**Background**

An automation brand sells compact servo drives and wants a matching AC servo motor, made under contract. Machine builders use it on indexing tables, feeders and small horizontal axes. These need not hold position without power.

**Goals**

- Deliver 400 W continuously at 3000 rpm and 3.8 N m at peak, from the brand's three-phase, 220 V class drive: 2.4 A continuous, 7.2 A peak, commutation for eight poles.
- Report position with 2500 lines per turn, plus index and commutation signals, from the drive's 5 V, 0.2 A supply.
- Carry 245 N sideways at the middle of the key and 74 N along the shaft either way, with a bearing life of 10,000 hours at 3000 rpm.
- Let either cable be replaced without drawing the rotor.

**Constraints**

- Machine seat: 78 mm square flange, 70 mm pilot 3 mm high, four M5 socket-head screws on a 90 mm circle, driven from behind the flange.
- Couplings fit a 14 mm shaft, 30 mm long, with a 5 × 5 × 20 mm key and an M5 thread in its end.
- At most 155 mm behind the mounting face. Cable fittings stay on one side, within 95 mm of the axis.
- At most 2.5 kg.
- IP65, with oil splash at the shaft. In 40 °C air, bolted to the machine's plate at rated load, the outside stays below 85 °C.
- 6,000 motors a year, at 80 euros each ex works, with up to 150,000 euros for tooling.
- The maker is an electric-motor works. It has single-spindle coil winders, but no needle winder and no clean room.

---

## What the ratings ask for

400 W at 3000 rpm (314 rad/s) is 1.27 N m, so the motor must give 0.53 N m per ampere. The peak is three times that.

The front bearing's centre lies 12 mm behind the mounting face, the rear one's 94 mm behind. The 245 N acts 17 mm in front. The front bearing therefore takes 245 × 111 / 82 = 332 N, and the rear one 245 × 29 / 82 = 87 N.

The M5 screw heads, 8.5 mm across on a 90 mm circle, limit the body's corners. A 70 mm core in a 76 mm round tube leaves them room, and the flats beside them clear the heads by 0.6 mm.

## Choices that set the layout

| Question | Taken | Alternative, and why it loses |
|---|---|---|
| Winding | One coil round each tooth | Overlapping coils stand an estimated 10 mm further out at each end: 161 mm against the 155 mm allowed |
| Slots for eight poles | 12 | 9 slots raise the winding factor from 0.866 to 0.945, but pull the rotor sideways |
| Core | Twelve separate teeth, closed into a ring | A one-piece core with 2.4 mm slot mouths needs a needle winder |
| Frame | Extruded tube between two cast shields | A cast pot needs draft: 81 mm at 1.5° is 2 mm a side to bore away |
| Front bearing | 6202 | A 6002 lasts about 8,000 hours |
| Encoder | Closed, tested unit | An open disc needs a clean room |

## Torque from 2.4 A

The core is 39 mm long: seventy-eight 0.5 mm sheets, bored 42 mm. The magnets measure 40.6 mm across, which leaves a magnetic gap of 0.7 mm. A 0.2 mm aramid band holds them and leaves 0.5 mm to run in.

I assume a gap field of 0.85 T. A pole then carries 0.64 × 0.85 T × 643 mm² = 0.35 mWb. Four 62-turn coils in series, with factors of 0.866 for the winding and 0.966 for the magnets' offset, link 0.0726 Wb. At 2.4 A that gives 1.5 × 4 × 0.0726 × 3.39 = 1.48 N m. An estimated 0.08 N m of drag leaves 1.40 N m, or 440 W. Below a gap field of 0.78 T the motor would miss 400 W, so the field must be worked out with the magnets hot, and a sample must confirm it.

The coils are stepped to follow the wedge-shaped slot, and clear the folded flaps of the slot liner by only about 0.3 mm. More turns would need thinner wire and make more heat, so the torque comes from length: a 35 mm core would give 1.32 − 0.07 = 1.25 N m, or 393 W, about 2 % short.

A phase holds 28 m of 0.63 mm wire: 1.57 Ω cold, about 2.00 Ω at 90 °C. Copper loss is 3 × 2.4² × 2.00 = 35 W. At 3000 rpm the winding generates about 112 V between lines, well under the drive's 220 V.

## Smooth running from one rotor sheet

Twelve slots and eight poles cog every 15°. Two rows of magnets offset by half of that, 7.5°, cancel the main part. A continuously skewed core would do the same, but needs skewed magnets or a special stacking tool. Here the price aim decides: the key notch stands 3.75° off the magnets, and one of two identical packs is turned over. One die makes both.

## Carrying the shaft load

A wave washer pushes the rotor forward with 120 N. An outward pull of 74 N raises the thrust on the front bearing to 194 N. Its equivalent load is 0.56 × 332 + 1.71 × 194 = 518 N. At a rating of 7.65 kN this gives (7650 / 518)³ = 3,220 million turns, or about 17,900 hours.

A bevelled ring wedges the front bearing against its shoulder, so thrust is held both ways. The aluminium seat grows 0.02 mm more than the ring by 75 °C and would lose its 0.01 mm press, so the bearing is also bonded. The rear 6201 slides in its seat, because the frame outgrows the shaft by about 0.05 mm between bearings. An O-ring in that seat stops the outer ring from creeping round.

The C45 shaft sees 245 N × 29 mm = 7.1 N m at its 15 mm journal, or 21 MPa. Even tripled for the notches at its steps, that is 63 MPa, against the 250 MPa or so that C45 bears in rotating bending.

## Heat out, water kept out

The core is shrunk into the housing with 0.09 mm of interference, about half of which remains at 75 °C. A cone-point screw keys it as well. Fins stand on the two sides of the tube that have no flats, and the flange passes heat to the machine. At 2.4 A I estimate 60 W of total loss, 35 W in the copper and 25 W from drag, and an 81 °C frame. Rated load takes 2.4 × 1.35 / 1.48 = 2.19 A, which makes 54 W and 77 °C.

Aluminium also settles the mass. Iron shields and a steel tube of the same size would add about 1 kg to roughly 2.1 kg.

O-rings seal both housing joints and the encoder cover, a gasket seals the cable outlet, and a lip seal facing the machine keeps oil out. The hood's and cover's screw holes are blind. The shaft keeps its 14 mm through the 14 × 30 × 7 seal. A 14.8 mm track under a 15 mm seal would stop the coupling 4.5 mm short of the mounting face, and cost the lip 0.1 mm of grip a side.

## Two cables, each with its own door

A ring-shaped board behind the coils joins them in series and in a star. Its socket faces a window in the housing, so the power plug sits inside the wall. With plug and socket outside, the gland would end about 17 mm further out, at 99 mm. The earth core is screwed to the housing under the same hood.

The encoder cable plugs in behind the rear cover, with a loop of cores that lets the cover be lifted off. The encoder sits on a 1:10 taper, and a sheet-spring tether stops it from turning.

## Pieces and how they are made

| Piece | Material | Process | What it asks of the shape |
|---|---|---|---|
| Shields, encoder cover, outlet hood | A380 | Die casting, paint, machining | 1.5° general draft, at least 0.3 mm stock on turned faces |
| Housing | 6063-T6 | Extrusion, boring, milling, anodising | One section along its whole length |
| Stator and rotor sheets | M400-50A, 0.5 mm | Stamping, baked into packs | Flat outlines, small radii |
| Tooth insulator | PBT-GF30 V0 | Injection moulding | Hollow saddle, drafted cheeks |
| Connection board | FR4, four layers | Etching, drilling | Holes at the 24 coil pins |
| Shaft | C45 | Turning, milling, grinding | A centre at each end, steps falling both ways |
| Balance rings | 6061-T6 | Turning, drilling | Plain ring |
| Tether | 301 spring steel | Stamping, bending | Bend radius of four thicknesses |
| Hood gasket, label | NBR, PET | Die cutting | Flat outlines |

Magnets, wire, liners, pins, bearings, seals, encoder, connectors and screws are bought.

## Order of assembly and service

1. Bake, cap, line and wind each tooth. Close the ring, solder on the board, varnish, and shrink on the housing.
2. Fit rings, packs, magnets and band to the shaft. Magnetise, balance, and press on the rear bearing.
3. Fix the front bearing in its shield, press in the rotor, and guide both into the stator.
4. Add the rear shield and pull the frame together with four M4 × 100 screws. They engage 6.5 mm of thread in the front shield. It starts at the joint face; 4 mm further in, it would hold them by only 2.5 mm.
5. Plug in the power cable and close the hood.
6. Seat the encoder, hold the rotor with direct current, set the commutation zero, plug in and close the cover.
7. Press in the shaft seal, over a thin sleeve that shields its lip from the keyway, and fit the key.

Two screws open the power outlet and four open the encoder cover. A new encoder must be set to zero again.

## Check against the brief

| Target | Verdict |
|---|---|
| 400 W at 2.4 A | Not shown yet: 440 W, and 2.19 A at full torque, rest on the assumed gap field. A field calculation with hot magnets and a sample must confirm it |
| 3.8 N m at 7.2 A | To be tested; the same sum gives 3 × 1.48 − 0.08 = 4.36 N m, before magnetic saturation takes its share |
| 220 V class, eight poles | Eight poles met; voltage to be tested, estimated 125 V at rated load |
| 2500 lines, signals, 5 V supply | Met by the bought unit |
| Shaft loads, 10,000 h | Met by calculation: about 17,900 h at the front bearing |
| Flange, pilot, screws, shaft end | Met: 78 mm square, 70 × 3 mm pilot, four M5 on 90 mm; shaft 14 × 30 mm, key 5 × 5 × 20 mm, M5 thread |
| 155 mm length | Met: 141 mm |
| Fittings within 95 mm | Met: 82 mm |
| 2.5 kg | To be weighed; estimated 2.1 kg |
| IP65 | To be tested |
| Outside below 85 °C | To be tested; estimated 77 °C |
| Cables replaceable | Met: behind two screws and four, with the rotor left in place |
| 6,000 a year, 80 euros, tooling | Not costed; parts, labour and tooling must be priced against 80 and 150,000 euros before release. Served by one rotor die, one insulator mould for both ends and the extruded housing |

Weak spots: there is no temperature sensor, so protection rests on the drive's current limit. The housing is anodised last, so its earth and hood threads must be kept bare, and the earth path tested.

design.py (build123d, millimetres) builds the pieces and their assembly, and ends with product, the parts list, where each made piece names the folder of its shop programs. Its other words: bodies: what moves as one, the first standing still; joins: how the copies of a body hold; joints: a tree, each at 0 in the pose drawn; flexible: thin and springy; cables: drawn only; order: each copy with the way it comes from, and how far; show: about six seconds of the product at work; yearly: how many are made in a year; spec: the ratings, loads, sizes and flows of such a product; drives: what moves each axis; tools: tool points with their payload. Part 1 of 2:

FILE: design.py
"""AC servo motor, 400 W, 3000 rpm: 12 slots, 8 poles, 78 mm flange, 2500-line optical encoder."""

from math import cos, hypot, radians, sin, tan

from build123d import *


VOLTS, AMPS, WATTS, RPM = 220, 2.4, 400, 3000

# Body, standing on its cover
COVER_L = 30
REAR_L = 12
HOUSING_L = 81
FRONT_L = 18
HOUSING_Z = COVER_L + REAR_L
FLANGE_Z = HOUSING_Z + HOUSING_L + FRONT_L

# Castings and machining
DRAFT = 1.5
CORE_DRAFT = 3
STOCK = 0.5
CAST_R, SMALL_R = 1, 0.6
LEAD_IN = 0.5
EDGE_BREAK = 0.3
SINK = 0.4
TAP_DRILL = {3: 2.5, 4: 3.3, 5: 4.2, 12: 10.5}
CLEARANCE = {2.5: 2.7, 3: 3.4, 4: 4.5, 5: 5.5}
DRILL_POINT, CENTRE_ANGLE = 140, 60

# Flange
FLANGE = 78
FLANGE_T = 6
FLANGE_CORNER_D = 100
FLANGE_BLEND = 2
BOLT_CIRCLE = 90
PILOT_D, PILOT_H = 70, 3
POCKET_OUT_D, POCKET_IN_D = 62, 38
POCKET_DEPTH = 5
POCKET_R, POCKET_DRAFT = 0.8, 5
RIB_W = 7.5
SEAL_D, SEAL_W = 30, 7  # DIN 3760 seal 14 x 30 x 7
SEAL_FLOOR = PILOT_H - LEAD_IN - SEAL_W

# Shields
SHIELD_D = 77
WEB_T = 3
STIFFENER_T = 2.5
TIE_X, TIE_Y = 68, 44
TIE_LUG_W, LUG_BLEND = 9, 2
TIE_LENGTH, TIE_THREAD, TIE_DRILLED = 100, 9, 10.5
TIE_CORE_D, TIE_CORE_L = 3, 9
SPIGOT_D, SPIGOT_L, SPIGOT_IN_D = 71, 5, 65.6
SPIGOT_PLAY = 0.04
CORD, GROOVE_DEPTH, GROOVE_W, GROOVE_AT = 1.5, 1.2, 2, 1.6  # ISO 3601-2 groove, 20 % squeeze
BODY_RING_D, COVER_RING_D = 68, 62
RING_LEAD_L, RING_LEAD = 1.2, 0.5
FRONT_BEARING = (15, 35, 11)  # 6202
REAR_BEARING = (12, 32, 10)  # 6201
FRONT_SEAT = -6.5
FRONT_LIP_D, FRONT_HUB_D, FRONT_HUB_END = 27, 42, -22
FRONT_PRESS = 0.01  # K6; the seat grows 0.02 more than the ring at 75 C, so it is bonded as well
CIRCLIP_D, CIRCLIP_T, CIRCLIP_BEVEL, BEVEL_START_D = 37, 1.5, 15, 34.4  # bevelled ring for a 35 bore
CIRCLIP_GROOVE_D, CIRCLIP_RELIEF = 37.8, 0.15  # room for the ring to wedge further in
CIRCLIP_AT = FRONT_SEAT - FRONT_BEARING[2]
RECESS_D, RECESS_DEPTH = 65, 5
SEAT_D, SEAT_DEPTH = 58, 2
SEAT_FLOOR = RECESS_DEPTH + SEAT_DEPTH
REAR_FLOOR = SEAT_FLOOR + WEB_T
WAVE_D, WAVE_IN_D, WAVE_T, WAVE_FITTED, WAVE_PRESS = 31.7, 25, 0.45, 2, 0.2
REAR_SLIDE, BALL_PLAY = 0.02, 0.03
REAR_HUB_D, REAR_HOLE_D = 39, 16
REAR_HUB_END = REAR_FLOOR + WAVE_FITTED + REAR_BEARING[2] + LEAD_IN
CREEP_RING_D, CREEP_RING_AT = 31.5, REAR_FLOOR + WAVE_FITTED + REAR_BEARING[2] / 2
BOSS_W, BOSS_TOP = 8, 14
WASHER_T = 0.5

# Housing
BODY, TUBE_D, FLAT_W, FLAT_R = 78, 76, 54, 5
FINS, FIN_PITCH, FIN_T, FIN_R = 10, 5, 2, 0.5
SHOULDER_D, SHOULDER_L = 68.6, 6
LAND_W, LAND_H, LAND_R = 42, 3, 1
LAND_X = BODY / 2 + LAND_H
LABEL_W, LABEL_L, LABEL_R, LABEL_T = 30, 45, 2, 0.2

# Power outlet
OUTLET_Z = HOUSING_Z + 18.5
NECK_D, NECK_END = 19, 18
HOOD_W, HOOD_L, HOOD_H, HOOD_R, HOOD_WALL = 30, 25, 11, 4, 2.5
HOOD_FOOT_W, HOOD_FOOT_L, HOOD_FOOT_T, HOOD_SCREWS = 32.5, 40, 4.5, 32
HOOD_SPOT_D, HOOD_GRIP, HOOD_THREAD, HOOD_DRILLED = 6.5, 4.2, 7.5, 8.5
WINDOW_AT, WINDOW_W, WINDOW_L, WINDOW_R = -5.5, 13, 18, 4
EARTH_AT, LUG_T, LUG_REACH, LUG_H = 7.5, 0.8, 6.2, 6.5
GASKET_W, GASKET_L, GASKET_R, GASKET_PLAY = 29.4, 25, 3, 0.4
GASKET_T, GASKET_FITTED = 1.5, 1.2  # 20 % squeeze
GLAND_THREAD, GLAND_AF, GLAND_NOSE = 12, 16, 8  # M12 x 1.5
POWER_CABLE_D, CORE_D = 6.5, 1.6  # 0.75 mm2 in ETFE, 150 C

# Stator
SLOTS = 12
STATOR_D, STATOR_BORE = 70, 42
SHRINK_FIT = 0.09  # of which 0.045 is lost at 75 C
SHEET_T, SHEETS = 0.5, 78
STACK = SHEET_T * SHEETS
STACK_Z = HOUSING_Z + 28
TOOTH_W, SLOT_START, SLOT_END, SLOT_MOUTH, SLOT_R = 5.2, 21.8, 31, 2.4, 0.5
TONGUE_AT, TONGUE_R, TONGUE_PLAY = 33.5, 0.7, 0.03
PEG_AT, PEG_W, PEG_L, PEG_H, PEG_PRESS = 31.8, 1.5, 3, 2.5, 0.08
BACK_GROOVE_R, BACK_GROOVE_DEPTH = 1.5, 0.5
LOCK_L, LOCK_TIP = 5, 0.4  # ISO 4027 M3
LINER_T, LINER_PLAY = 0.2, 0.02
LINER_OVER, LINER_LAP = 2.5, 3  # IEC 60664-1 creepage at 250 V: 2.5
SADDLE_H, SADDLE_R, SADDLE_END, SADDLE_WALL = 3.5, 0.9, 33.5, 1.2
CHEEK_IN_W, CHEEK_IN_H, CHEEK_IN_T, CHEEK_OUT_W, CHEEK_OUT_H, CHEEK_R, CHEEK_DRAFT = 10.8, 6.5, 1, 14, 8.5, 1.5, 0.75
PIN_BAY_W, PIN_BAY_FLOOR, START_NOTCH = 7.4, 5.5, 1.2
PIN_W, PIN_L, PIN_DEPTH, PIN_SEAT_D, PIN_HOLE = 0.8, 8.5, 2.8, 1.05, 1.5  # the corners of the square pin cut into its seat
PIN_POINTS = [(32.15, 2.2), (32.15, -2.2)]  # start and finish of the coil
WIRE_D, WRAPS = 0.7, 3  # 0.63 wire over its enamel
LAYERS = (12, 12, 12, 12, 9, 5)  # 62 turns, each layer in the grooves of the last
BOARD_T = 1.6
STAR_BOARD_D, STAR_BOARD_IN_D = 68, 36
STAR_BOARD_Z = STACK_Z - CHEEK_OUT_H - BOARD_T
# Micro-Fit 3.0 header, 2 x 2 ways, and its plug; measured from the header's mouth
HEADER_W, HEADER_H, HEADER_L, HEADER_ROOM, HEADER_DEPTH = 9.65, 7.4, 9.9, 6, 6.7
HEADER_PITCH, HEADER_ROW, HEADER_LEG, HEADER_LEG_L, HEADER_HOLE = 3, 8.92, 0.64, 3.1, 1.02
HEADER_PEG_AT, HEADER_PEG_D = 4.6, 3
LATCH_AT, LATCH_H, LATCH_CATCH = 3, 1.2, 0.6
MOTOR_PLUG_W, MOTOR_PLUG_H, MOTOR_PLUG_L = 6.85, 8.3, 7.3
TOOTH_ANGLES = [(k + 0.5) * 360 / SLOTS for k in range(SLOTS)]

# Rotor
POLES, ROWS, SKEW = 8, 2, 7.5
ROTOR_D, MAGNET_T, MAGNET_EDGE, MAGNET_ARC, MAGNET_L = 40.6, 3, 1.2, 41, 19.2
BOND = 0.05
CORE_OUT_D = ROTOR_D - 2 * (MAGNET_T + BOND)
CORE_BORE, CORE_PLAY = 18, 0.03  # filled with retaining compound
CORE_SEAT_D, CORE_SEAT_SPARE = CORE_BORE - CORE_PLAY, 3
ROTOR_KEY_W, ROTOR_KEY_L, ROTOR_KEY_DEPTH, NOTCH_DEPTH, NOTCH_R = 4, 32, 2.5, 1.8, 0.25  # DIN 6885 A
SPACER_W, SPACER_H, SPACER_R = 1, 0.7, 0.25
BAND_T = 0.2
BALANCE_D, BALANCE_T = 38, 4
BALANCE_BORE = CORE_SEAT_D - 0.04  # shrunk on
BALANCE_HOLES, BALANCE_HOLE, BALANCE_CIRCLE = 8, 3, 30

# Encoder, measured from its pads away from the motor
TETHER_T, TETHER_RISE, TETHER_BEND = 0.3, 4, 1.2
TETHER_D, TETHER_IN_D, TETHER_LEG_W, TETHER_LEG, TETHER_END = 38, 32, 11, 20, 28.5
TETHER_SCREW_R, TETHER_SLOT = 25, 6.4
PAD_SCREW_R, PAD_W, PAD_H, PAD_THREAD = 15.5, 6.4, 1, 5
ENCODER_D, ENCODER_L, ENCODER_CAP_AT, ENCODER_NOSE_D, ENCODER_NOSE = 40, 20, 8, 22, -2.5
HUB_D, HUB_START, HUB_END, HUB_PLAY = 12, -3, 24, 0.1
HUB_FLATS, HUB_FLAT_L, HUB_SINK_D, HUB_SCREW_AT, HUB_SCREW_L = 10, 3.5, 6, 15, 16
SIGNAL_WAYS, SIGNAL_SOCKET_X = 15, 11
SOCKET_H, SOCKET_DEPTH, SOCKET_FLOOR, PLUG_H, PLUG_PRESS = 2, 2.9, -1, 5, 0.05  # 1 mm pitch
SEAT_Z = COVER_L + SEAT_FLOOR
ENCODER_Z = SEAT_Z - TETHER_RISE - TETHER_T

# Encoder cover
COVER_D, COVER_IN_D, COVER_WALL, COVER_R, COVER_FLAT = 64, 59.4, 2.5, 4, 0.8
COVER_RIM_D, COVER_RIM_T, COVER_SPIGOT_L = 69, 4, 4.6
COVER_CIRCLE, COVER_EAR_W, COVER_THREAD, COVER_DRILLED = 71, 6.6, 8, 9.5
GROMMET_Z, GROMMET_HOLE, SIGNAL_CABLE_D = 10, 9, 6
GROMMET_SQUEEZE, GROMMET_IN, STRAP_W = 0.35, COVER_WALL + 2, 2.5
GROMMET_X = COVER_D / 2 - COVER_FLAT - (COVER_L - COVER_RIM_T - GROMMET_Z) * tan(radians(DRAFT))

# Shaft, measured from the flange face
SHAFT_D, SHAFT_L = 14, 30  # the same diameter runs on through the seal, and the bearing passes without touching it
KEY_W, KEY_L, KEY_DEPTH, KEY_BACK = 5, 20, 3, 3  # DIN 6885 A
KEY_FIT = 0.03  # P9 in the shaft
KEY_AT = SHAFT_L - KEY_BACK - KEY_L / 2
# Centres: thread, mouth of the cone, diameter and depth of the relief behind it, depths tapped and drilled
DRIVE_CENTRE = (5, 6, 5.2, 2, 12.5, 16)
TAIL_CENTRE = (3, 5.3, 3.2, 2.6, 10, 12)  # DIN 332-D
JOURNAL_PRESS = 0.01  # m5
FRONT_SHOULDER_D, COLLAR_D, COLLAR_L, REAR_SHOULDER_D, TAIL_D = 19, 21, 2, 16, 11
TAPER_D, TAPER, TAPER_L = 9, 1 / 10, 10
COLLAR_AT = STACK_Z + STACK + BALANCE_T - FLANGE_Z
CORE_SEAT_END = STACK_Z - BALANCE_T - CORE_SEAT_SPARE - FLANGE_Z
ROTOR_KEY_AT = STACK_Z + STACK / 2 - FLANGE_Z
REAR_BEARING_Z = COVER_L + REAR_FLOOR + WAVE_FITTED
REAR_SHOULDER = REAR_BEARING_Z + REAR_BEARING[2] - FLANGE_Z
REAR_JOURNAL_END = REAR_BEARING_Z - 1 - FLANGE_Z
TAIL_END = ENCODER_Z - HUB_START - TAPER_L - FLANGE_Z

# Plugs at the cables' ends
POWER_PLUG, SIGNAL_PLUG = (-118, -58, 4.9), (-102, 58, 7)
PLUG_PITCH, PLUG_L = 4.2, 24

BOTTOM = (Align.CENTER, Align.CENTER, Align.MIN)
TOP = (Align.CENTER, Align.CENTER, Align.MAX)
FLIP = Rot(180, 0, 0)
SIGNAL_SOCKET = Location((SIGNAL_SOCKET_X, 0, ENCODER_L), (0, 0, 90))


def polar(radius, angle):
    return radius * cos(radians(angle)), radius * sin(radians(angle))


def lean(depth, angle=DRAFT):
    return abs(depth) * tan(radians(angle))


def half_section(points):
    """Section to revolve about Z, from (radius, z) or (radius, z, corner radius)."""
    with BuildSketch(Plane.XZ) as section:
        with BuildLine():
            Polyline([p[:2] for p in points], close=True)
        make_face()
        for r, z, corner in (p for p in points if len(p) == 3):
            fillet(section.vertices().sort_by_distance((r, z, 0))[0], corner)
    return section.sketch


def drafted(outline, start, end, angle=DRAFT):
    """Prism of an outline at the height start, which narrows toward the height end."""
    neutral = Plane((0, 0, start), z_dir=(0, 0, end - start))
    with BuildPart() as prism:
        extrude(outline.moved(Pos(Z=start)), amount=end - start, dir=(0, 0, 1))
        draft(prism.faces().filter_by(Plane.XY, reverse=True), neutral, angle)
    return prism.part


def edges_at(part, z):
    return part.edges().filter_by(lambda e: all(abs((e @ t).Z - z) < 1e-4 for t in (0, 0.4, 1)))


def root_at(part, z, radius):
    """The round edge about Z at that height which is nearest to that radius."""
    return min(edges_at(part, z).filter_by(GeomType.CIRCLE), key=lambda e: abs(e.radius - radius))


def lugged_outline(diameter, centres, width, blend=LUG_BLEND):
    """A disc with a round-ended radial lug at each centre."""
    with BuildSketch() as outline:
        Circle(diameter / 2)
        for x, y in centres:
            SlotCenterPoint((0.8 * x, 0.8 * y), (x, y), width)
        roots = outline.vertices().filter_by(lambda v: abs(hypot(v.X, v.Y) - diameter / 2) < 1e-4 and abs(v.Y) > 1)
        fillet(roots, blend)
    return outline.sketch


def spigot(diameter, face, length):
    """Turned spigot with its O-ring groove, from the joint face to the tip; a negative length points down."""
    way = 1 if length > 0 else -1
    r, bottom = (diameter - SPIGOT_PLAY) / 2, diameter / 2 - GROOVE_DEPTH
    near, far, tip = face + way * GROOVE_AT, face + way * (GROOVE_AT + GROOVE_W), face + length
    return [(r, face), (r, near), (bottom, near), (bottom, far), (r, far), (r, tip - way * EDGE_BREAK), (r - EDGE_BREAK, tip)]


TIE_POINTS = [(sx * TIE_X / 2, sy * TIE_Y / 2) for sx, sy in ((1, 1), (-1, 1), (-1, -1), (1, -1))]
BOLT_POINTS = [polar(BOLT_CIRCLE / 2, 45 + 90 * k) for k in range(4)]
COVER_POINTS = [polar(COVER_CIRCLE / 2, 45 + 90 * k) for k in range(4)]
TETHER_POINTS = [(0, TETHER_SCREW_R), (0, -TETHER_SCREW_R)]
PAD_POINTS = [(PAD_SCREW_R, 0), (-PAD_SCREW_R, 0)]
HOOD_POINTS = [(0, HOOD_SCREWS / 2), (0, -HOOD_SCREWS / 2)]
HEADER_LEGS = [(HEADER_ROW + row * HEADER_PITCH, side * HEADER_PITCH / 2) for row in range(2) for side in (1, -1)]
HEADER_X = -STAR_BOARD_D / 2
LOCK_X, LOCK_Y = polar(STATOR_D / 2 - BACK_GROOVE_DEPTH + LOCK_TIP / 5, TOOTH_ANGLES[0])
LOCK_Z = STACK_Z + STACK / 2


def tapped_hole(size, thread, drilled, sink=None):
    """Blind tapped hole from z = 0 down, with its countersink and drill point."""
    core, mouth = TAP_DRILL[size] / 2, (sink or size + SINK) / 2
    with BuildPart() as hole:
        revolve(half_section([(0, 0), *dict.fromkeys([(mouth, 0), (size / 2, size / 2 - mouth)]), (size / 2, -thread), (core, -thread),
                              (core, -drilled), (0, -drilled - lean(core, 90 - DRILL_POINT / 2))]), Axis.Z)
    return hole.part


def centre_hole(size, mouth, relief, relief_depth, thread, drilled):
    """Cone for the centres of lathe and grinder, with the thread set back behind it."""
    with BuildPart() as hole:
        add(tapped_hole(size, thread, drilled, size))
        revolve(half_section([(0, 0), (mouth / 2, 0), (relief / 2, -lean((mouth - relief) / 2, 90 - CENTRE_ANGLE / 2)), (relief / 2, -relief_depth),
                              (0, -relief_depth - lean(relief / 2, 90 - DRILL_POINT / 2))]), Axis.Z)
    return hole.part


# ---------------------------------------------------------------- frame

def flange_pocket():
    with BuildPart() as pocket:
        with BuildSketch(Plane.XY.offset(PILOT_H - POCKET_DEPTH)):
            Circle(POCKET_OUT_D / 2)
            Circle(POCKET_IN_D / 2, mode=Mode.SUBTRACT)
            with Locations((0, RIB_W / 2 / sin(radians(45)))):
                Rectangle(PILOT_D, PILOT_D, rotation=45, align=Align.MIN, mode=Mode.INTERSECT)
        extrude(amount=POCKET_DEPTH + 2 * STOCK)
        draft(pocket.faces().filter_by(Plane.XY, reverse=True), Plane.XY.offset(PILOT_H), -POCKET_DRAFT)
        fillet(pocket.edges() - pocket.faces().sort_by(Axis.Z)[-1].edges(), POCKET_R)
    return pocket.part


def front_shield_casting():
    top, floor = PILOT_H + STOCK, PILOT_H - POCKET_DEPTH - WEB_T
    joint, tip, hub_end = -FRONT_L - STOCK, -FRONT_L - SPIGOT_L - STOCK, FRONT_HUB_END - STOCK
    seal, seat = SEAL_D / 2 - EDGE_BREAK, FRONT_BEARING[1] / 2 - EDGE_BREAK
    with BuildSketch() as flange:
        Rectangle(FLANGE, FLANGE)
        Circle(FLANGE_CORNER_D / 2, mode=Mode.INTERSECT)
        fillet(flange.vertices(), FLANGE_BLEND)
    with BuildSketch() as rib_core:
        with Locations(((FRONT_HUB_D + SPIGOT_IN_D) / 4, 0)):
            SlotOverall(RIB_W, RIB_W - 2 * STIFFENER_T + 1)
    with BuildSketch() as stiffener:
        with Locations(((FRONT_HUB_D + SPIGOT_IN_D) / 4, 0)):
            Rectangle((SPIGOT_IN_D - FRONT_HUB_D) / 2 + 2, STIFFENER_T)
    with BuildPart() as casting:
        add(drafted(flange.sketch, STOCK, -FLANGE_T))
        add(drafted(lugged_outline(SHIELD_D, TIE_POINTS, TIE_LUG_W), -FLANGE_T, joint))
        # pilot and spigot
        revolve(half_section([(0, top), (PILOT_D / 2 + STOCK, top), (PILOT_D / 2 + STOCK + lean(top, CORE_DRAFT), 0), (0, 0)]), Axis.Z)
        revolve(half_section([(0, joint), (SPIGOT_D / 2 + STOCK + lean(SPIGOT_L, CORE_DRAFT), joint),
                              (SPIGOT_D / 2 + STOCK, tip), (0, tip)]), Axis.Z)
        fillet([root_at(casting, STOCK, PILOT_D / 2), root_at(casting, joint, SPIGOT_D / 2)], SMALL_R)
        # room for the coil ends, and the cored seats of bearing and seal
        revolve(half_section([
            (0, tip), (SPIGOT_IN_D / 2, tip), (SPIGOT_IN_D / 2 - lean(tip - floor), floor, CAST_R),
            (FRONT_HUB_D / 2 + lean(hub_end - floor, 2), floor, CAST_R), (FRONT_HUB_D / 2, hub_end), (seat, hub_end),
            (seat - lean(hub_end - FRONT_SEAT), FRONT_SEAT - STOCK, SMALL_R), (FRONT_LIP_D / 2 - EDGE_BREAK, FRONT_SEAT - STOCK),
            (FRONT_LIP_D / 2 - STOCK, SEAL_FLOOR + STOCK), (seal - lean(SEAL_W, CORE_DRAFT), SEAL_FLOOR + STOCK, SMALL_R),
            (seal, top), (0, top)]), Axis.Z, mode=Mode.SUBTRACT)
        with PolarLocations(0, 4):
            add(flange_pocket(), mode=Mode.SUBTRACT)
            add(drafted(stiffener.sketch, floor + CAST_R, -FRONT_L + 2))
        fillet(casting.edges(Select.NEW), SMALL_R)
        with PolarLocations(0, 4, 45):
            add(drafted(rib_core.sketch, floor, PILOT_H - WEB_T, POCKET_DRAFT), mode=Mode.SUBTRACT)
        # cored leads of the drilled holes
        with Locations([(*p, STOCK) for p in BOLT_POINTS]):
            mouth = CLEARANCE[5] / 2 - EDGE_BREAK
            Cone(mouth, mouth - lean(FLANGE_T, CORE_DRAFT), FLANGE_T + STOCK, align=TOP, mode=Mode.SUBTRACT)
        with Locations([(*p, joint) for p in TIE_POINTS]):
            Cone(TIE_CORE_D / 2, TIE_CORE_D / 2 - lean(TIE_CORE_L), TIE_CORE_L, align=BOTTOM, mode=Mode.SUBTRACT)
    return casting.part


PILOT_PROFILE = [(PILOT_D / 2 - EDGE_BREAK, PILOT_H), (PILOT_D / 2, PILOT_H - EDGE_BREAK), (PILOT_D / 2, 0)]
SEAL_BORE = [(SEAL_D / 2 + LEAD_IN, PILOT_H), (SEAL_D / 2, PILOT_H - 2 * LEAD_IN), (SEAL_D / 2, SEAL_FLOOR), (FRONT_LIP_D / 2, SEAL_FLOOR)]
FRONT_SEAT_R = (FRONT_BEARING[1] - FRONT_PRESS) / 2
FRONT_BORE = [(FRONT_SEAT_R + LEAD_IN, FRONT_HUB_END), (FRONT_SEAT_R, FRONT_HUB_END + LEAD_IN), (FRONT_SEAT_R, FRONT_SEAT), (FRONT_LIP_D / 2, FRONT_SEAT)]


def circlip_bevel(diameter):
    """A point on the slope by which the retaining ring wedges the bearing against its shoulder."""
    return diameter / 2, CIRCLIP_AT - CIRCLIP_T + lean((diameter - BEVEL_START_D) / 2, CIRCLIP_BEVEL)


def make_front_shield():
    far, tip = FLANGE_CORNER_D, -FRONT_L - SPIGOT_L
    with BuildPart() as shield:
        add(front_shield_casting())
        # pilot, flange face, seal bore and bearing seat
        revolve(half_section([(0, far), (far, far), (far, 0), *PILOT_PROFILE[::-1], *SEAL_BORE, *FRONT_BORE[::-1],
                              (FRONT_HUB_D / 2 + 1, FRONT_HUB_END), (FRONT_HUB_D / 2 + 1, -far), (0, -far)]), Axis.Z, mode=Mode.SUBTRACT)
        # joint face and spigot
        revolve(half_section([(far, -FRONT_L), *spigot(SPIGOT_D, -FRONT_L, -SPIGOT_L), (0, tip), (0, -far), (far, -far)]), Axis.Z, mode=Mode.SUBTRACT)
        revolve(half_section([circlip_bevel(BEVEL_START_D), circlip_bevel(CIRCLIP_GROOVE_D), (CIRCLIP_GROOVE_D / 2, CIRCLIP_AT + CIRCLIP_RELIEF),
                              (BEVEL_START_D / 2, CIRCLIP_AT + CIRCLIP_RELIEF)]), Axis.Z, mode=Mode.SUBTRACT)
        with Locations([Pos(*p, -FRONT_L) * FLIP for p in TIE_POINTS]):
            add(tapped_hole(4, TIE_THREAD, TIE_DRILLED, 4), mode=Mode.SUBTRACT)
        with Locations(BOLT_POINTS):
            Hole(CLEARANCE[5] / 2)
    return shield.part


def housing_section():
    with BuildSketch() as section:
        Circle(TUBE_D / 2)
        RectangleRounded(BODY, FLAT_W, FLAT_R)
        with GridLocations(FIN_PITCH, 0, FINS, 1):
            Rectangle(FIN_T, BODY)
        fillet(section.vertices().filter_by(lambda v: abs(v.X) < BODY / 2 - FLAT_R - 1), FIN_R)
        # land for the outlet hood, thick enough for its screws and the earth screw
        with Locations((-BODY / 2, 0)):
            RectangleRounded(2 * LAND_H, LAND_W, LAND_R)
        fillet(section.vertices().filter_by(lambda v: v.X < 0 and abs(v.X + BODY / 2) + abs(abs(v.Y) - LAND_W / 2) < 1e-4), FIN_R)
        Circle(SHOULDER_D / 2, mode=Mode.SUBTRACT)
        with Locations(TIE_POINTS):
            Circle(CLEARANCE[4] / 2, mode=Mode.SUBTRACT)
    return section.sketch


def housing_bore():
    """From the rear end: spigot seat, stator seat, the stator's shoulder, front spigot seat."""
    start, stop, r = STACK_Z - HOUSING_Z, STACK_Z + STACK - HOUSING_Z, SPIGOT_D / 2
    return [(r + RING_LEAD, 0), (r, RING_LEAD_L), (r, start - 2), (STATOR_D / 2, start - LEAD_IN), (STATOR_D / 2, stop),
            (SHOULDER_D / 2, stop), (SHOULDER_D / 2, stop + SHOULDER_L), (r, stop + SHOULDER_L),
            (r, HOUSING_L - RING_LEAD_L), (r + RING_LEAD, HOUSING_L)]


def make_housing():
    outlet = Plane((-LAND_X, 0, OUTLET_Z - HOUSING_Z), x_dir=(0, 0, 1), z_dir=(-1, 0, 0))
    with BuildPart() as housing:
        extrude(housing_section(), amount=HOUSING_L)
        revolve(half_section([(0, 0), *housing_bore(), (0, HOUSING_L)]), Axis.Z, mode=Mode.SUBTRACT)
        # window before the motor socket
        with BuildSketch(outlet):
            with Locations((WINDOW_AT, 0)):
                RectangleRounded(WINDOW_W, WINDOW_L, WINDOW_R)
        extrude(amount=-BODY / 4, mode=Mode.SUBTRACT)
        chamfer(housing.faces().sort_by(Axis.X)[0].inner_wires().edges(), LEAD_IN)
        with Locations(outlet):
            with Locations((EARTH_AT, 0)):
                CounterSinkHole(4 / 2, (4 + SINK) / 2, BODY / 4, 90)
            # blind, so that no water follows the screws in
            with Locations(HOOD_POINTS):
                add(tapped_hole(3, HOOD_THREAD, HOOD_DRILLED), mode=Mode.SUBTRACT)
        # for the set screw that keys the stator
        with Locations(Plane((BODY / 2, LOCK_Y, LOCK_Z - HOUSING_Z), z_dir=(1, 0, 0))):
            CounterSinkHole(3 / 2, (3 + SINK) / 2, BODY / 4, 90)
    return housing.part


def rear_shield_casting():
    joint, tip, hub_end = REAR_L + STOCK, REAR_L + SPIGOT_L + STOCK, REAR_HUB_END + STOCK
    seat, recess, step = REAR_BEARING[1] / 2 - EDGE_BREAK, RECESS_D / 2 - EDGE_BREAK, SEAT_D / 2 - EDGE_BREAK
    with BuildSketch() as boss:
        with Locations(((REAR_HUB_D + SPIGOT_IN_D) / 4, 0)):
            Rectangle((SPIGOT_IN_D - REAR_HUB_D) / 2 + 2, BOSS_W)
    with BuildSketch() as stiffener:
        with Locations(((REAR_HUB_D + SPIGOT_IN_D) / 4, 0)):
            Rectangle((SPIGOT_IN_D - REAR_HUB_D) / 2 + 2, STIFFENER_T)
    with BuildPart() as casting:
        add(drafted(lugged_outline(SHIELD_D, TIE_POINTS, TIE_LUG_W), -STOCK, joint))
        revolve(half_section([(0, joint), (SPIGOT_D / 2 + STOCK + lean(SPIGOT_L, CORE_DRAFT), joint), (SPIGOT_D / 2 + STOCK, tip),
                              (REAR_HUB_D / 2 + 2, tip), (REAR_HUB_D / 2 + 2, hub_end), (0, hub_end)]), Axis.Z)
        fillet(root_at(casting, joint, SPIGOT_D / 2), SMALL_R)
        # room for the leads
        revolve(half_section([(REAR_HUB_D / 2, hub_end), (REAR_HUB_D / 2 + lean(hub_end - REAR_FLOOR, 2), REAR_FLOOR, CAST_R),
                              (SPIGOT_IN_D / 2 - lean(tip - REAR_FLOOR, CORE_DRAFT), REAR_FLOOR, CAST_R),
                              (SPIGOT_IN_D / 2, tip), (SPIGOT_IN_D / 2, hub_end)]), Axis.Z, mode=Mode.SUBTRACT)
        # cored seats of cover, tether and bearing
        revolve(half_section([
            (0, -STOCK), (recess, -STOCK), (recess - lean(RECESS_DEPTH, POCKET_DRAFT), RECESS_DEPTH - STOCK, SMALL_R),
            (step, RECESS_DEPTH - STOCK), (step - lean(SEAT_DEPTH, POCKET_DRAFT), SEAT_FLOOR - STOCK, SMALL_R),
            (REAR_HOLE_D / 2, SEAT_FLOOR - STOCK), (REAR_HOLE_D / 2 + lean(WEB_T, POCKET_DRAFT), REAR_FLOOR + STOCK),
            (seat - lean(hub_end - REAR_FLOOR, 2), REAR_FLOOR + STOCK, SMALL_R), (seat, hub_end), (0, hub_end)]), Axis.Z, mode=Mode.SUBTRACT)
        # wide ribs for the tether screws, narrow ones between them
        with Locations([Rot(Z=angle) for angle in (90, -90)]):
            add(drafted(boss.sketch, REAR_FLOOR - STOCK, BOSS_TOP, CORE_DRAFT))
        fillet(casting.edges(Select.NEW), SMALL_R)
        with Locations([Rot(Z=angle) for angle in (30, 150, 210, 330)]):
            add(drafted(stiffener.sketch, REAR_FLOOR - STOCK, BOSS_TOP, CORE_DRAFT))
        fillet(casting.edges(Select.NEW), SMALL_R)
        with Locations([(*p, joint) for p in TIE_POINTS]):
            mouth = CLEARANCE[4] / 2 - 0.1
            Cone(mouth - lean(joint), mouth, joint + STOCK, align=TOP, mode=Mode.SUBTRACT)
    return casting.part


RECESS_BORE = [(RECESS_D / 2 + RING_LEAD, 0), (RECESS_D / 2, RING_LEAD_L), (RECESS_D / 2, RECESS_DEPTH),
               (SEAT_D / 2 + EDGE_BREAK, RECESS_DEPTH), (SEAT_D / 2, RECESS_DEPTH + EDGE_BREAK), (SEAT_D / 2, SEAT_FLOOR)]
REAR_SEAT_R = (REAR_BEARING[1] + REAR_SLIDE) / 2
REAR_BORE = [(REAR_SEAT_R + LEAD_IN, REAR_HUB_END), (REAR_SEAT_R, REAR_HUB_END - LEAD_IN), (REAR_SEAT_R, REAR_FLOOR)]


def make_rear_shield():
    far, tip, clear = FLANGE_CORNER_D, REAR_L + SPIGOT_L, REAR_HUB_D / 2 + 2
    with BuildPart() as shield:
        add(rear_shield_casting())
        # cover side
        revolve(half_section([(far, 0), *RECESS_BORE, (0, SEAT_FLOOR), (0, -far), (far, -far)]), Axis.Z, mode=Mode.SUBTRACT)
        # joint face, spigot and bearing seat
        revolve(half_section([(far, REAR_L), *spigot(SPIGOT_D, REAR_L, SPIGOT_L), (clear, tip), (clear, REAR_HUB_END), *REAR_BORE,
                              (0, REAR_FLOOR), (0, far), (far, far)]), Axis.Z, mode=Mode.SUBTRACT)
        with Locations([Pos(*p) * FLIP for p in TIE_POINTS]):
            CounterSinkHole(CLEARANCE[4] / 2, (CLEARANCE[4] + SINK) / 2, counter_sink_angle=90)
        with Locations([Pos(*p) * FLIP for p in COVER_POINTS]):
            add(tapped_hole(3, COVER_THREAD, COVER_DRILLED), mode=Mode.SUBTRACT)
        with Locations([(*p, SEAT_FLOOR) for p in TETHER_POINTS]):
            Hole(3 / 2)
        # for the O-ring that keeps the sliding bearing from creeping round
        with Locations((0, 0, CREEP_RING_AT)):
            Cylinder(CREEP_RING_D / 2 + CORD, GROOVE_W, mode=Mode.SUBTRACT)
    return shield.part


def flatted_circle(diameter):
    """The cover's outline, with a flat for the grommet."""
    with BuildSketch() as outline:
        Circle(diameter / 2)
        with Locations((COVER_FLAT - diameter / 2, 0)):
            Rectangle(diameter, diameter, align=(Align.MAX, Align.CENTER), mode=Mode.SUBTRACT)
        fillet(outline.vertices().filter_by(lambda v: v.X < 0), 2 * COVER_R)
    return outline.sketch


def encoder_cover_casting():
    tip = -COVER_SPIGOT_L - STOCK
    with BuildPart() as casting:
        add(drafted(flatted_circle(COVER_D), COVER_RIM_T, COVER_L))
        fillet(edges_at(casting, COVER_L), COVER_R)
        add(drafted(lugged_outline(COVER_RIM_D, COVER_POINTS, COVER_EAR_W, CAST_R), -STOCK, COVER_RIM_T))
        fillet(edges_at(casting, COVER_RIM_T).filter_by(lambda e: hypot((e @ 0.5).X, (e @ 0.5).Y) < COVER_D / 2 + 0.1), SMALL_R)
        revolve(half_section([(0, -STOCK), (RECESS_D / 2 + STOCK + lean(COVER_SPIGOT_L, CORE_DRAFT), -STOCK),
                              (RECESS_D / 2 + STOCK, tip), (0, tip)]), Axis.Z)
        add(drafted(flatted_circle(COVER_IN_D), tip, COVER_L - COVER_WALL), mode=Mode.SUBTRACT)
        fillet(edges_at(casting, COVER_L - COVER_WALL), COVER_R - COVER_WALL)
    return casting.part


def make_encoder_cover():
    far = FLANGE_CORNER_D
    with BuildPart() as cover:
        add(encoder_cover_casting())
        revolve(half_section([(far, 0), *spigot(RECESS_D, 0, -COVER_SPIGOT_L), (0, -COVER_SPIGOT_L), (0, -far), (far, -far)]),
                Axis.Z, mode=Mode.SUBTRACT)
        with Locations(COVER_POINTS):
            Hole(CLEARANCE[3] / 2)
        with Locations(Plane((-GROMMET_X, 0, COVER_L - GROMMET_Z), z_dir=(-1, 0, 0))):
            CounterSinkHole(GROMMET_HOLE / 2, GROMMET_HOLE / 2 + EDGE_BREAK, 2 * COVER_WALL, 90)
    return cover.part


def outlet_hood_casting():
    with BuildSketch() as foot:
        RectangleRounded(HOOD_FOOT_W, HOOD_FOOT_L, HOOD_R)
    with BuildSketch() as box:
        RectangleRounded(HOOD_W, HOOD_L, HOOD_R)
    with BuildSketch() as room:
        RectangleRounded(HOOD_W - 2 * HOOD_WALL, HOOD_L - 2 * HOOD_WALL, HOOD_R / 2)
    with BuildPart() as casting:
        add(drafted(box.sketch, HOOD_FOOT_T, HOOD_H))
        fillet(edges_at(casting, HOOD_H), CAST_R)
        add(drafted(foot.sketch, 0, HOOD_FOOT_T))
        fillet(casting.faces().filter_by(Plane.XY).sort_by(Axis.Z)[1].inner_wires().edges(), SMALL_R)
        neck = NECK_END + STOCK - HOOD_H
        with Locations((0, 0, HOOD_H)):
            Cone(NECK_D / 2 + lean(neck, 1), NECK_D / 2, neck, align=BOTTOM)
        fillet(root_at(casting, HOOD_H, NECK_D / 2), SMALL_R)
        add(drafted(room.sketch, 0, HOOD_H - HOOD_WALL, CORE_DRAFT), mode=Mode.SUBTRACT)
        fillet(edges_at(casting, HOOD_H - HOOD_WALL), CAST_R)
        with Locations((0, 0, HOOD_H - HOOD_WALL)):
            mouth = TAP_DRILL[GLAND_THREAD] / 2 - EDGE_BREAK
            Cone(mouth, mouth - lean(neck + HOOD_WALL, 2), neck + HOOD_WALL, align=BOTTOM, mode=Mode.SUBTRACT)
    return casting.part


def make_outlet_hood():
    with BuildPart() as hood:
        add(outlet_hood_casting())
        split(bisect_by=Plane.XY.offset(NECK_END), keep=Keep.BOTTOM)
        with Locations((0, 0, NECK_END)):
            CounterSinkHole(GLAND_THREAD / 2, GLAND_THREAD / 2 + EDGE_BREAK, counter_sink_angle=90)
        # bed of the gasket; the foot round it bears on the housing
        with BuildSketch():
            RectangleRounded(GASKET_W + GASKET_PLAY, GASKET_L + GASKET_PLAY, GASKET_R)
        extrude(amount=GASKET_FITTED, mode=Mode.SUBTRACT)
        # spot faces, cut through the paint, earth the hood through its screws
        with Locations([(*p, HOOD_FOOT_T) for p in HOOD_POINTS]):
            CounterBoreHole(CLEARANCE[3] / 2, HOOD_SPOT_D / 2, HOOD_FOOT_T - HOOD_GRIP)
    return hood.part


def make_hood_gasket():
    with BuildPart() as gasket:
        with BuildSketch():
            RectangleRounded(GASKET_W, GASKET_L, GASKET_R)
            RectangleRounded(HOOD_W - 2 * HOOD_WALL, HOOD_L - 2 * HOOD_WALL, HOOD_R / 2, mode=Mode.SUBTRACT)
        extrude(amount=GASKET_T)
    return gasket.part


def make_rating_label():
    with BuildPart() as label:
        with BuildSketch():
            RectangleRounded(LABEL_L, LABEL_W, LABEL_R)
        extrude(amount=LABEL_T)
    return label.part


# ---------------------------------------------------------------- stator

def slot_corners():
    """One slot about the X axis, as (x, y, corner radius); its mouth reaches into the bore."""
    half = 180 / SLOTS
    beside = lambda x, y: tuple(Vector(x, y).rotate(Axis.Z, -half))[:2]
    lip = (SLOT_START - SLOT_MOUTH / 2 * sin(radians(half))) / cos(radians(half))
    side = [(STATOR_BORE / 2 - 1, -SLOT_MOUTH / 2, SLOT_R), (lip, -SLOT_MOUTH / 2, SLOT_R / 2),
            (*beside(SLOT_START, TOOTH_W / 2), SLOT_R), (*beside(SLOT_END, TOOTH_W / 2), SLOT_R)]
    return [*side, (SLOT_END / cos(radians(half)), 0, SLOT_R), *[(x, -y, r) for x, y, r in side[::-1]]]


def stator_slot():
    with BuildSketch() as slot:
        Polygon([corner[:2] for corner in slot_corners()], align=None)
        for x, y, radius in slot_corners():
            fillet(slot.vertices().sort_by_distance((x, y, 0))[0], radius)
    return slot.sketch


def segment_outline():
    """One tooth, along X, with its share of the yoke; its tongue lies in the next segment's groove."""
    half = 180 / SLOTS
    with BuildSketch() as outline:
        Circle((STATOR_D + SHRINK_FIT) / 2)
        Circle(STATOR_BORE / 2, mode=Mode.SUBTRACT)
        Polygon((0, 0), polar(STATOR_D, -half), polar(STATOR_D, half), align=None, mode=Mode.INTERSECT)
        with Locations(Rot(Z=half), Rot(Z=-half)):
            add(stator_slot(), mode=Mode.SUBTRACT)
        with Locations(polar(TONGUE_AT, half)):
            Circle(TONGUE_R)
        with Locations(polar(TONGUE_AT, -half)):
            Circle(TONGUE_R + TONGUE_PLAY, mode=Mode.SUBTRACT)
        # groove for the winder's chuck; on one tooth it takes the set screw
        with Locations((STATOR_D / 2 + BACK_GROOVE_R - BACK_GROOVE_DEPTH, 0)):
            Circle(BACK_GROOVE_R, mode=Mode.SUBTRACT)
    return outline.sketch


def make_stator_lamination():
    with BuildPart() as lamination:
        with BuildSketch():
            add(segment_outline())
            with Locations((PEG_AT, 0)):
                SlotOverall(PEG_L, PEG_W, mode=Mode.SUBTRACT)
        extrude(amount=SHEET_T)
    return lamination.part


def make_slot_liner():
    """Stuck to one side of a tooth. Its two flaps stand open for winding, and are then folded over each other round the coil."""
    half, middle = radians(180 / SLOTS), LINER_T / 2
    tip, yoke, flank = SLOT_START + middle, SLOT_END - middle, TOOTH_W / 2 + middle
    flap = lambda x, layer: (x, x * tan(half) - (layer * (LINER_T + LINER_PLAY) - middle) / cos(half))
    with BuildPart() as liner:
        with BuildSketch():
            with BuildLine():
                FilletPolyline(flap(yoke - LINER_LAP, 2), flap(yoke, 2), (yoke, flank), (tip, flank), flap(tip, 1), flap(yoke - LINER_T, 1),
                               radius=SLOT_R - middle)
                offset(amount=middle)
            make_face()
        extrude(amount=STACK / 2 + LINER_OVER, dir=(0, 0, 1), both=True)
    return liner.part


def make_tooth_insulator():
    """Caps one end of a tooth, which lies along X. Its foot carries the liners on past the iron, and they end under its saddle and cheeks."""
    inner, outer, depth = SLOT_START + LINER_T, SLOT_END - LINER_T, SLOT_END - SLOT_START
    start = inner - CHEEK_IN_T
    with BuildSketch() as inner_cheek:
        with Locations((start + CHEEK_IN_T / 2, 0)):
            Rectangle(CHEEK_IN_T, CHEEK_IN_W)
    with BuildSketch() as outer_cheek:
        with Locations(((outer + SADDLE_END) / 2, 0)):
            Rectangle(SADDLE_END - outer, CHEEK_OUT_W)
        fillet(outer_cheek.vertices().group_by(Axis.X)[-1], CHEEK_R)
    with BuildSketch() as hollow:
        with Locations((SLOT_START + depth / 2 - SADDLE_WALL / 2, 0)):
            RectangleRounded(depth - 2 * SADDLE_WALL, TOOTH_W - 2 * SADDLE_WALL, SLOT_R)
    with BuildPart() as insulator:
        with BuildSketch():
            add([inner_cheek.sketch, outer_cheek.sketch])
            with Locations((SLOT_START + depth / 2, 0)):
                Rectangle(depth, CHEEK_IN_W)
                with GridLocations(0, TOOTH_W + depth, 1, 2):
                    RectangleRounded(depth, depth, SLOT_R, mode=Mode.SUBTRACT)
        extrude(amount=LINER_OVER)
        with BuildSketch(Plane.YZ.offset(inner - LINER_T)) as saddle:
            with Locations((0, LINER_OVER)):
                Rectangle(TOOTH_W + 2 * LINER_T, SADDLE_H - LINER_OVER, align=(Align.CENTER, Align.MIN))
            fillet(saddle.vertices().group_by(Axis.Y)[-1], SADDLE_R)
        extrude(amount=depth)
        add(drafted(inner_cheek.sketch, LINER_OVER, CHEEK_IN_H, CHEEK_DRAFT))
        fillet(edges_at(insulator, CHEEK_IN_H).filter_by(Axis.X), CHEEK_R)
        add(drafted(outer_cheek.sketch, LINER_OVER, CHEEK_OUT_H, CHEEK_DRAFT))
        add(drafted(hollow.sketch, 0, SADDLE_H - SADDLE_WALL), mode=Mode.SUBTRACT)
        # bay for the pins between the two wings that carry the connection board, and the notch for the start of the winding
        with BuildSketch(Plane.YZ.offset(outer - CHEEK_IN_T)):
            for width, floor in ((PIN_BAY_W, PIN_BAY_FLOOR), (START_NOTCH, SADDLE_H)):
                with Locations((0, floor)):
                    Trapezoid(width + 2 * lean(CHEEK_OUT_H), CHEEK_OUT_H, 90 + DRAFT, align=(Align.CENTER, Align.MIN))
        extrude(amount=depth, mode=Mode.SUBTRACT)
        with Locations([(*p, PIN_BAY_FLOOR) for p in PIN_POINTS]):
            Hole(PIN_SEAT_D / 2, PIN_DEPTH)
        # the oblong peg is pressed into the stack, and holds and squares the cap for winding
        with BuildSketch():
            with Locations((PEG_AT, 0)):
                SlotOverall(PEG_L + PEG_PRESS, PEG_W + PEG_PRESS)
        extrude(amount=-PEG_H)
        chamfer(edges_at(insulator, -PEG_H), EDGE_BREAK)
    return insulator.part


def make_terminal_pin():
    with BuildPart() as pin:
        Box(PIN_W, PIN_W, PIN_L, align=TOP)
        chamfer(pin.edges().filter_by(Plane.XY), EDGE_BREAK)
    return pin.part


def coil_ends(angle):
    """Where the two pins of the tooth at that angle meet the connection board."""
    return [tuple(Vector(pin).rotate(Axis.Z, angle))[:2] for pin in PIN_POINTS]


def make_stator_coil():
    """Wound on its loose segment, with each end wrapped round a pin. The turns are drawn as one stepped ring"""
    width, length, outer = TOOTH_W + 2 * LINER_T, STACK + 2 * SADDLE_H, SLOT_END - LINER_T
    with BuildPart() as coil:
        for turns in sorted(set(LAYERS)):
            build = WIRE_D * (1 + cos(radians(30)) * (sum(layer >= turns for layer in LAYERS) - 1))
            with BuildSketch(Plane.YZ.offset(outer)):
                with Locations((0, STACK / 2)):
                    RectangleRounded(width + 2 * build, length + 2 * build, SADDLE_R + build)
                    RectangleRounded(width, length, SADDLE_R, mode=Mode.SUBTRACT)
            extrude(amount=-(turns + 0.5) * WIRE_D)
        with Locations([(*p, -PIN_BAY_FLOOR) for p in PIN_POINTS]):
            Cylinder(PIN_SEAT_D / 2 + WIRE_D, WRAPS * WIRE_D, align=TOP)
            with Locations(Location((0, 0, -WIRE_D), (0, 90, 0))):
                Cylinder(WIRE_D / 2, PIN_POINTS[0][0] - outer + WIRE_D, align=TOP)
            Box(PIN_W, PIN_W, WRAPS * WIRE_D, align=TOP, mode=Mode.SUBTRACT)
    return coil.part


def make_connection_board():
    with BuildPart() as board:
        with BuildSketch():
            Circle(STAR_BOARD_D / 2)
            Circle(STAR_BOARD_IN_D / 2, mode=Mode.SUBTRACT)
        extrude(amount=BOARD_T)
        with Locations([end for angle in TOOTH_ANGLES for end in coil_ends(angle)]):
            Hole(PIN_HOLE / 2)
        with Locations((HEADER_X, 0)):
            with Locations(HEADER_LEGS):
                Hole(HEADER_HOLE / 2)
            with Locations((HEADER_PEG_AT, 0)):
                Hole(HEADER_PEG_D / 2)
    return board.part


# ---------------------------------------------------------------- rotor

def shaft_front_profile():
    """From the tip to the collar."""
    end, journal, shoulder = SHAFT_D / 2, (FRONT_BEARING[0] + JOURNAL_PRESS) / 2, FRONT_SHOULDER_D / 2
    return [(end - LEAD_IN, SHAFT_L), (end, SHAFT_L - LEAD_IN),
            (end, SEAL_FLOOR - LEAD_IN), (journal, FRONT_SEAT + LEAD_IN), (journal, CIRCLIP_AT), (shoulder, CIRCLIP_AT),
            (shoulder, COLLAR_AT + COLLAR_L + 1), (COLLAR_D / 2, COLLAR_AT + COLLAR_L)]


def shaft_rear_profile():
    """From the tail to the collar."""
    small, run = (TAPER_D - TAPER * TAPER_L) / 2, TAPER_L + 2
    journal, core = (REAR_BEARING[0] + JOURNAL_PRESS) / 2, CORE_SEAT_D / 2
    return [(small - EDGE_BREAK, TAIL_END), (small + TAPER * EDGE_BREAK / 2, TAIL_END + EDGE_BREAK),
            (small + TAPER * run / 2, TAIL_END + run), (TAIL_D / 2, TAIL_END + run + 1), (TAIL_D / 2, REAR_JOURNAL_END),
            (journal, REAR_JOURNAL_END + 1), (journal, REAR_SHOULDER), (REAR_SHOULDER_D / 2, REAR_SHOULDER),
            (REAR_SHOULDER_D / 2, CORE_SEAT_END - 2), (core, CORE_SEAT_END), (core, COLLAR_AT), (COLLAR_D / 2, COLLAR_AT)]


KEY_PLANE = Plane((SHAFT_D / 2 - KEY_DEPTH, 0, KEY_AT), x_dir=(0, 0, 1), z_dir=(1, 0, 0))
ROTOR_KEY_PLANE = Plane((CORE_SEAT_D / 2 - ROTOR_KEY_DEPTH, 0, ROTOR_KEY_AT), x_dir=(0, 0, 1), z_dir=(1, 0, 0))


def make_shaft():
    with BuildPart() as shaft:
        revolve(half_section([(0, SHAFT_L), *shaft_front_profile(), *shaft_rear_profile()[::-1], (0, TAIL_END)]), Axis.Z)
        for plane, width, length in ((KEY_PLANE, KEY_W, KEY_L), (ROTOR_KEY_PLANE, ROTOR_KEY_W, ROTOR_KEY_L)):
            with BuildSketch(plane):
                SlotOverall(length, width - KEY_FIT)
            extrude(amount=width, mode=Mode.SUBTRACT)
        with Locations((0, 0, SHAFT_L)):
            add(centre_hole(*DRIVE_CENTRE), mode=Mode.SUBTRACT)
        with Locations(Pos(Z=TAIL_END) * FLIP):
            add(centre_hole(*TAIL_CENTRE), mode=Mode.SUBTRACT)
    return shaft.part


def rotor_outline():
    with BuildSketch() as outline:
        Circle(CORE_OUT_D / 2)
        # ribs that space the magnets; they stand half the skew off the key, so that a pack which is turned over gives all of it
        with PolarLocations(CORE_OUT_D / 2, POLES, 180 / POLES + SKEW / 2):
            RectangleRounded(2 * SPACER_H, SPACER_W, SPACER_R)
    return outline.sketch


def rotor_bore():
    with BuildSketch() as bore:
        Circle(CORE_BORE / 2)
        RectangleRounded(CORE_BORE / 2 + NOTCH_DEPTH, ROTOR_KEY_W + KEY_FIT, NOTCH_R, align=(Align.MIN, Align.CENTER))
    return bore.sketch


def make_rotor_lamination():
    with BuildPart() as lamination:
        with BuildSketch():
            add(rotor_outline())
            add(rotor_bore(), mode=Mode.SUBTRACT)
        extrude(amount=SHEET_T)
    return lamination.part


def make_balance_ring():
    with BuildPart() as ring:
        with BuildSketch():
            Circle(BALANCE_D / 2)
            Circle(BALANCE_BORE / 2, mode=Mode.SUBTRACT)
        extrude(amount=BALANCE_T)
        chamfer(ring.edges().filter_by(GeomType.CIRCLE), LEAD_IN)
        # holes for balancing putty
        with PolarLocations(BALANCE_CIRCLE / 2, BALANCE_HOLES):
            Hole(BALANCE_HOLE / 2)
    return ring.part


def make_rotor_magnet():
    foot, half = ROTOR_D / 2 - MAGNET_T, MAGNET_ARC / 2
    with BuildPart() as magnet:
        with BuildSketch():
            with BuildLine():
                back = ThreePointArc(polar(foot, -half), (foot, 0), polar(foot, half))
                crown = ThreePointArc(polar(foot + MAGNET_EDGE, -half), (ROTOR_D / 2, 0), polar(foot + MAGNET_EDGE, half))
                Line(back @ 0, crown @ 0)
                Line(back @ 1, crown @ 1)
            make_face()
        extrude(amount=MAGNET_L, dir=(0, 0, 1))
    return magnet.part


def make_ring(bore, outside, width):
    """Washers, sleeves and bands."""
    with BuildPart() as ring:
        with BuildSketch():
            Circle(outside / 2)
            Circle(bore / 2, mode=Mode.SUBTRACT)
        extrude(amount=width)
    return ring.part

# ---------------------------------------------------------------- encoder

def tether_outline(reach):
    """Gimbal ring with two tabs for the encoder, and two legs whose slotted feet end at reach."""
    with BuildSketch() as outline:
        Circle(TETHER_D / 2)
        RectangleRounded(TETHER_LEG_W, 2 * reach, LUG_BLEND)
        Circle(TETHER_IN_D / 2, mode=Mode.SUBTRACT)
        with Locations(PAD_POINTS):
            Circle(PAD_W / 2)
        on_ring = lambda v: min(abs(2 * hypot(v.X, v.Y) - d) for d in (TETHER_D, TETHER_IN_D)) < 1e-4 and abs(v.Y) > 1
        fillet(outline.vertices().filter_by(on_ring), 0.8)
        with Locations(PAD_POINTS):
            Circle(CLEARANCE[2.5] / 2, mode=Mode.SUBTRACT)
        with GridLocations(0, 2 * (reach - TETHER_END + TETHER_SCREW_R), 1, 2):
            SlotOverall(TETHER_SLOT, CLEARANCE[3], mode=Mode.SUBTRACT)
    return outline.sketch


def make_tether():
    root, toe = TETHER_LEG - TETHER_BEND, TETHER_LEG + TETHER_T + TETHER_BEND
    with BuildPart() as tether:
        with BuildSketch(Plane.XY.offset(TETHER_RISE)):
            add(tether_outline(TETHER_END))
            Rectangle(2 * TETHER_D, 2 * root, mode=Mode.INTERSECT)
        extrude(amount=TETHER_T)
        with BuildSketch(Plane.YZ) as leg:
            Polygon((root - 0.1, TETHER_RISE), (TETHER_LEG, TETHER_RISE), (TETHER_LEG, 0), (toe + 0.1, 0), (toe + 0.1, TETHER_T),
                    (TETHER_LEG + TETHER_T, TETHER_T), (TETHER_LEG + TETHER_T, TETHER_RISE + TETHER_T),
                    (root - 0.1, TETHER_RISE + TETHER_T), align=None)
            for corner, radius in (((TETHER_LEG, TETHER_RISE), TETHER_BEND), ((TETHER_LEG + TETHER_T, TETHER_T), TETHER_BEND),
                                   ((TETHER_LEG, 0), TETHER_BEND + TETHER_T),
                                   ((TETHER_LEG + TETHER_T, TETHER_RISE + TETHER_T), TETHER_BEND + TETHER_T)):
                fillet(leg.vertices().sort_by_distance((*corner, 0))[0], radius)
            mirror(about=Plane.YZ)
        extrude(amount=TETHER_LEG_W / 2, both=True)
        with BuildSketch():
            add(tether_outline(TETHER_END))
            Rectangle(2 * TETHER_D, 2 * toe, mode=Mode.SUBTRACT)
        extrude(amount=TETHER_T)
    return tether.part


# ---------------------------------------------------------------- bought parts

def make_encoder():
    """The fixed part of the bought unit: base with its two pads, cap, and keyed socket."""
    bore, rim = (HUB_D + HUB_PLAY) / 2, ENCODER_D / 2
    with BuildPart() as encoder:
        revolve(half_section([(bore, ENCODER_NOSE), (ENCODER_NOSE_D / 2, ENCODER_NOSE, LEAD_IN), (ENCODER_NOSE_D / 2, PAD_H), (rim, PAD_H, LEAD_IN),
                              (rim, ENCODER_CAP_AT), (rim - EDGE_BREAK, ENCODER_CAP_AT), (rim - EDGE_BREAK, ENCODER_L, CAST_R), (bore, ENCODER_L)]), Axis.Z)
        with Locations(PAD_POINTS):
            Cylinder(PAD_W / 2, PAD_H, align=BOTTOM)
            Cylinder(2.5 / 2, PAD_THREAD, align=BOTTOM, mode=Mode.SUBTRACT)
        with Locations(SIGNAL_SOCKET):
            Box(SIGNAL_WAYS + 2, SOCKET_DEPTH, SOCKET_H, align=BOTTOM)
            add(signal_plug_nose(0), mode=Mode.SUBTRACT)
    return encoder.part


def make_encoder_hub():
    """The turning part of the bought unit, with a 1:10 taper; its end stands out of the cap and has flats for a spanner."""
    r, small = HUB_D / 2, (TAPER_D - TAPER * (TAPER_L + 1)) / 2
    with BuildPart() as hub:
        revolve(half_section([(0, HUB_START + TAPER_L + 1), (small, HUB_START + TAPER_L + 1), ((TAPER_D - TAPER * EDGE_BREAK) / 2, HUB_START + EDGE_BREAK),
                              (TAPER_D / 2 + EDGE_BREAK, HUB_START), (r, HUB_START), (r, HUB_END - EDGE_BREAK), (r - EDGE_BREAK, HUB_END), (0, HUB_END)]), Axis.Z)
        with Locations((0, 0, HUB_END)):
            # tapped M4: the M3 centre screw passes freely, and an M4 screw in its place jacks the hub off the taper
            CounterBoreHole(4 / 2, HUB_SINK_D / 2, HUB_END - HUB_SCREW_AT)
            with GridLocations(0, HUB_FLATS + HUB_D, 1, 2):
                Box(HUB_D, HUB_D, HUB_FLAT_L, align=TOP, mode=Mode.SUBTRACT)
    return hub.part


def signal_plug_nose(oversize):
    with BuildPart() as nose:
        with Locations((0, 0.2, SOCKET_FLOOR)):
            Box(SIGNAL_WAYS + 0.8, 1.7 + oversize, PLUG_H, align=BOTTOM)
            # keys
            with GridLocations(SIGNAL_WAYS + 0.2, 0, 2, 1):
                Box(0.6, 1.3, PLUG_H, align=(Align.CENTER, Align.MAX, Align.MIN))
    return nose.part


def make_signal_plug():
    with BuildPart() as plug:
        add(signal_plug_nose(PLUG_PRESS))
        with Locations((0, 0, SOCKET_FLOOR + PLUG_H)):
            Box(SIGNAL_WAYS + 2, SOCKET_DEPTH, 1.5, align=TOP)
    return plug.part


def motor_plug_nose(width):
    """Square, with one corner cut as a key."""
    with BuildPart() as nose:
        with BuildSketch(Plane.YZ) as section:
            with Locations((0, HEADER_H / 2)):
                Rectangle(width, width)
            chamfer(section.vertices().sort_by_distance((width, 0, 0))[0], 1)
        extrude(amount=HEADER_DEPTH)
    return nose.part


def make_motor_socket():
    """Stands on z = 0, with its mouth at x = 0."""
    with BuildPart() as socket:
        Box(HEADER_L, HEADER_W, HEADER_H, align=(Align.MIN, Align.CENTER, Align.MIN))
        add(motor_plug_nose(HEADER_ROOM), mode=Mode.SUBTRACT)
        # ramp for the plug's latch
        with BuildSketch(Plane.XZ):
            Polygon((LEAD_IN, HEADER_H), (LATCH_AT, HEADER_H), (LATCH_AT, HEADER_H + LATCH_H), align=None)
        extrude(amount=0.75, both=True)
        with Locations((HEADER_PEG_AT, 0)):
            Cylinder(HEADER_PEG_D / 2 - 0.05, HEADER_LEG_L, align=TOP)
        for x, y in HEADER_LEGS:
            top = (HEADER_H + HEADER_LEG - HEADER_PITCH) / 2 + x - HEADER_ROW
            with Locations((x + HEADER_LEG / 2, y, top)):
                Box(HEADER_LEG, HEADER_LEG, top + HEADER_LEG_L, align=(Align.MAX, Align.CENTER, Align.MAX))
                Box(x - HEADER_ROW + HEADER_LEG, HEADER_LEG, HEADER_LEG, align=(Align.MAX, Align.CENTER, Align.MAX))
    return socket.part


def make_motor_plug():
    root, arm, hook = (HEADER_H + MOTOR_PLUG_H) / 2, HEADER_H + LATCH_H + 0.1, LATCH_AT + 0.1
    with BuildPart() as plug:
        add(motor_plug_nose(HEADER_ROOM - 0.1))
        with Locations((0, 0, HEADER_H / 2)):
            Box(MOTOR_PLUG_L, MOTOR_PLUG_W, MOTOR_PLUG_H, align=(Align.MAX, Align.CENTER, Align.CENTER))
        # latch
        with BuildSketch(Plane.XZ):
            Polygon((-5, root), (-4, root), (-4, arm), (hook, arm), (hook, arm - 0.1 - LATCH_CATCH), (hook + 1.5, arm), (hook + 1.5, arm + 0.9),
                    (-MOTOR_PLUG_L, arm + 0.9), (-MOTOR_PLUG_L, arm), (-5, arm), align=None)
        extrude(amount=1.7, both=True)
    return plug.part
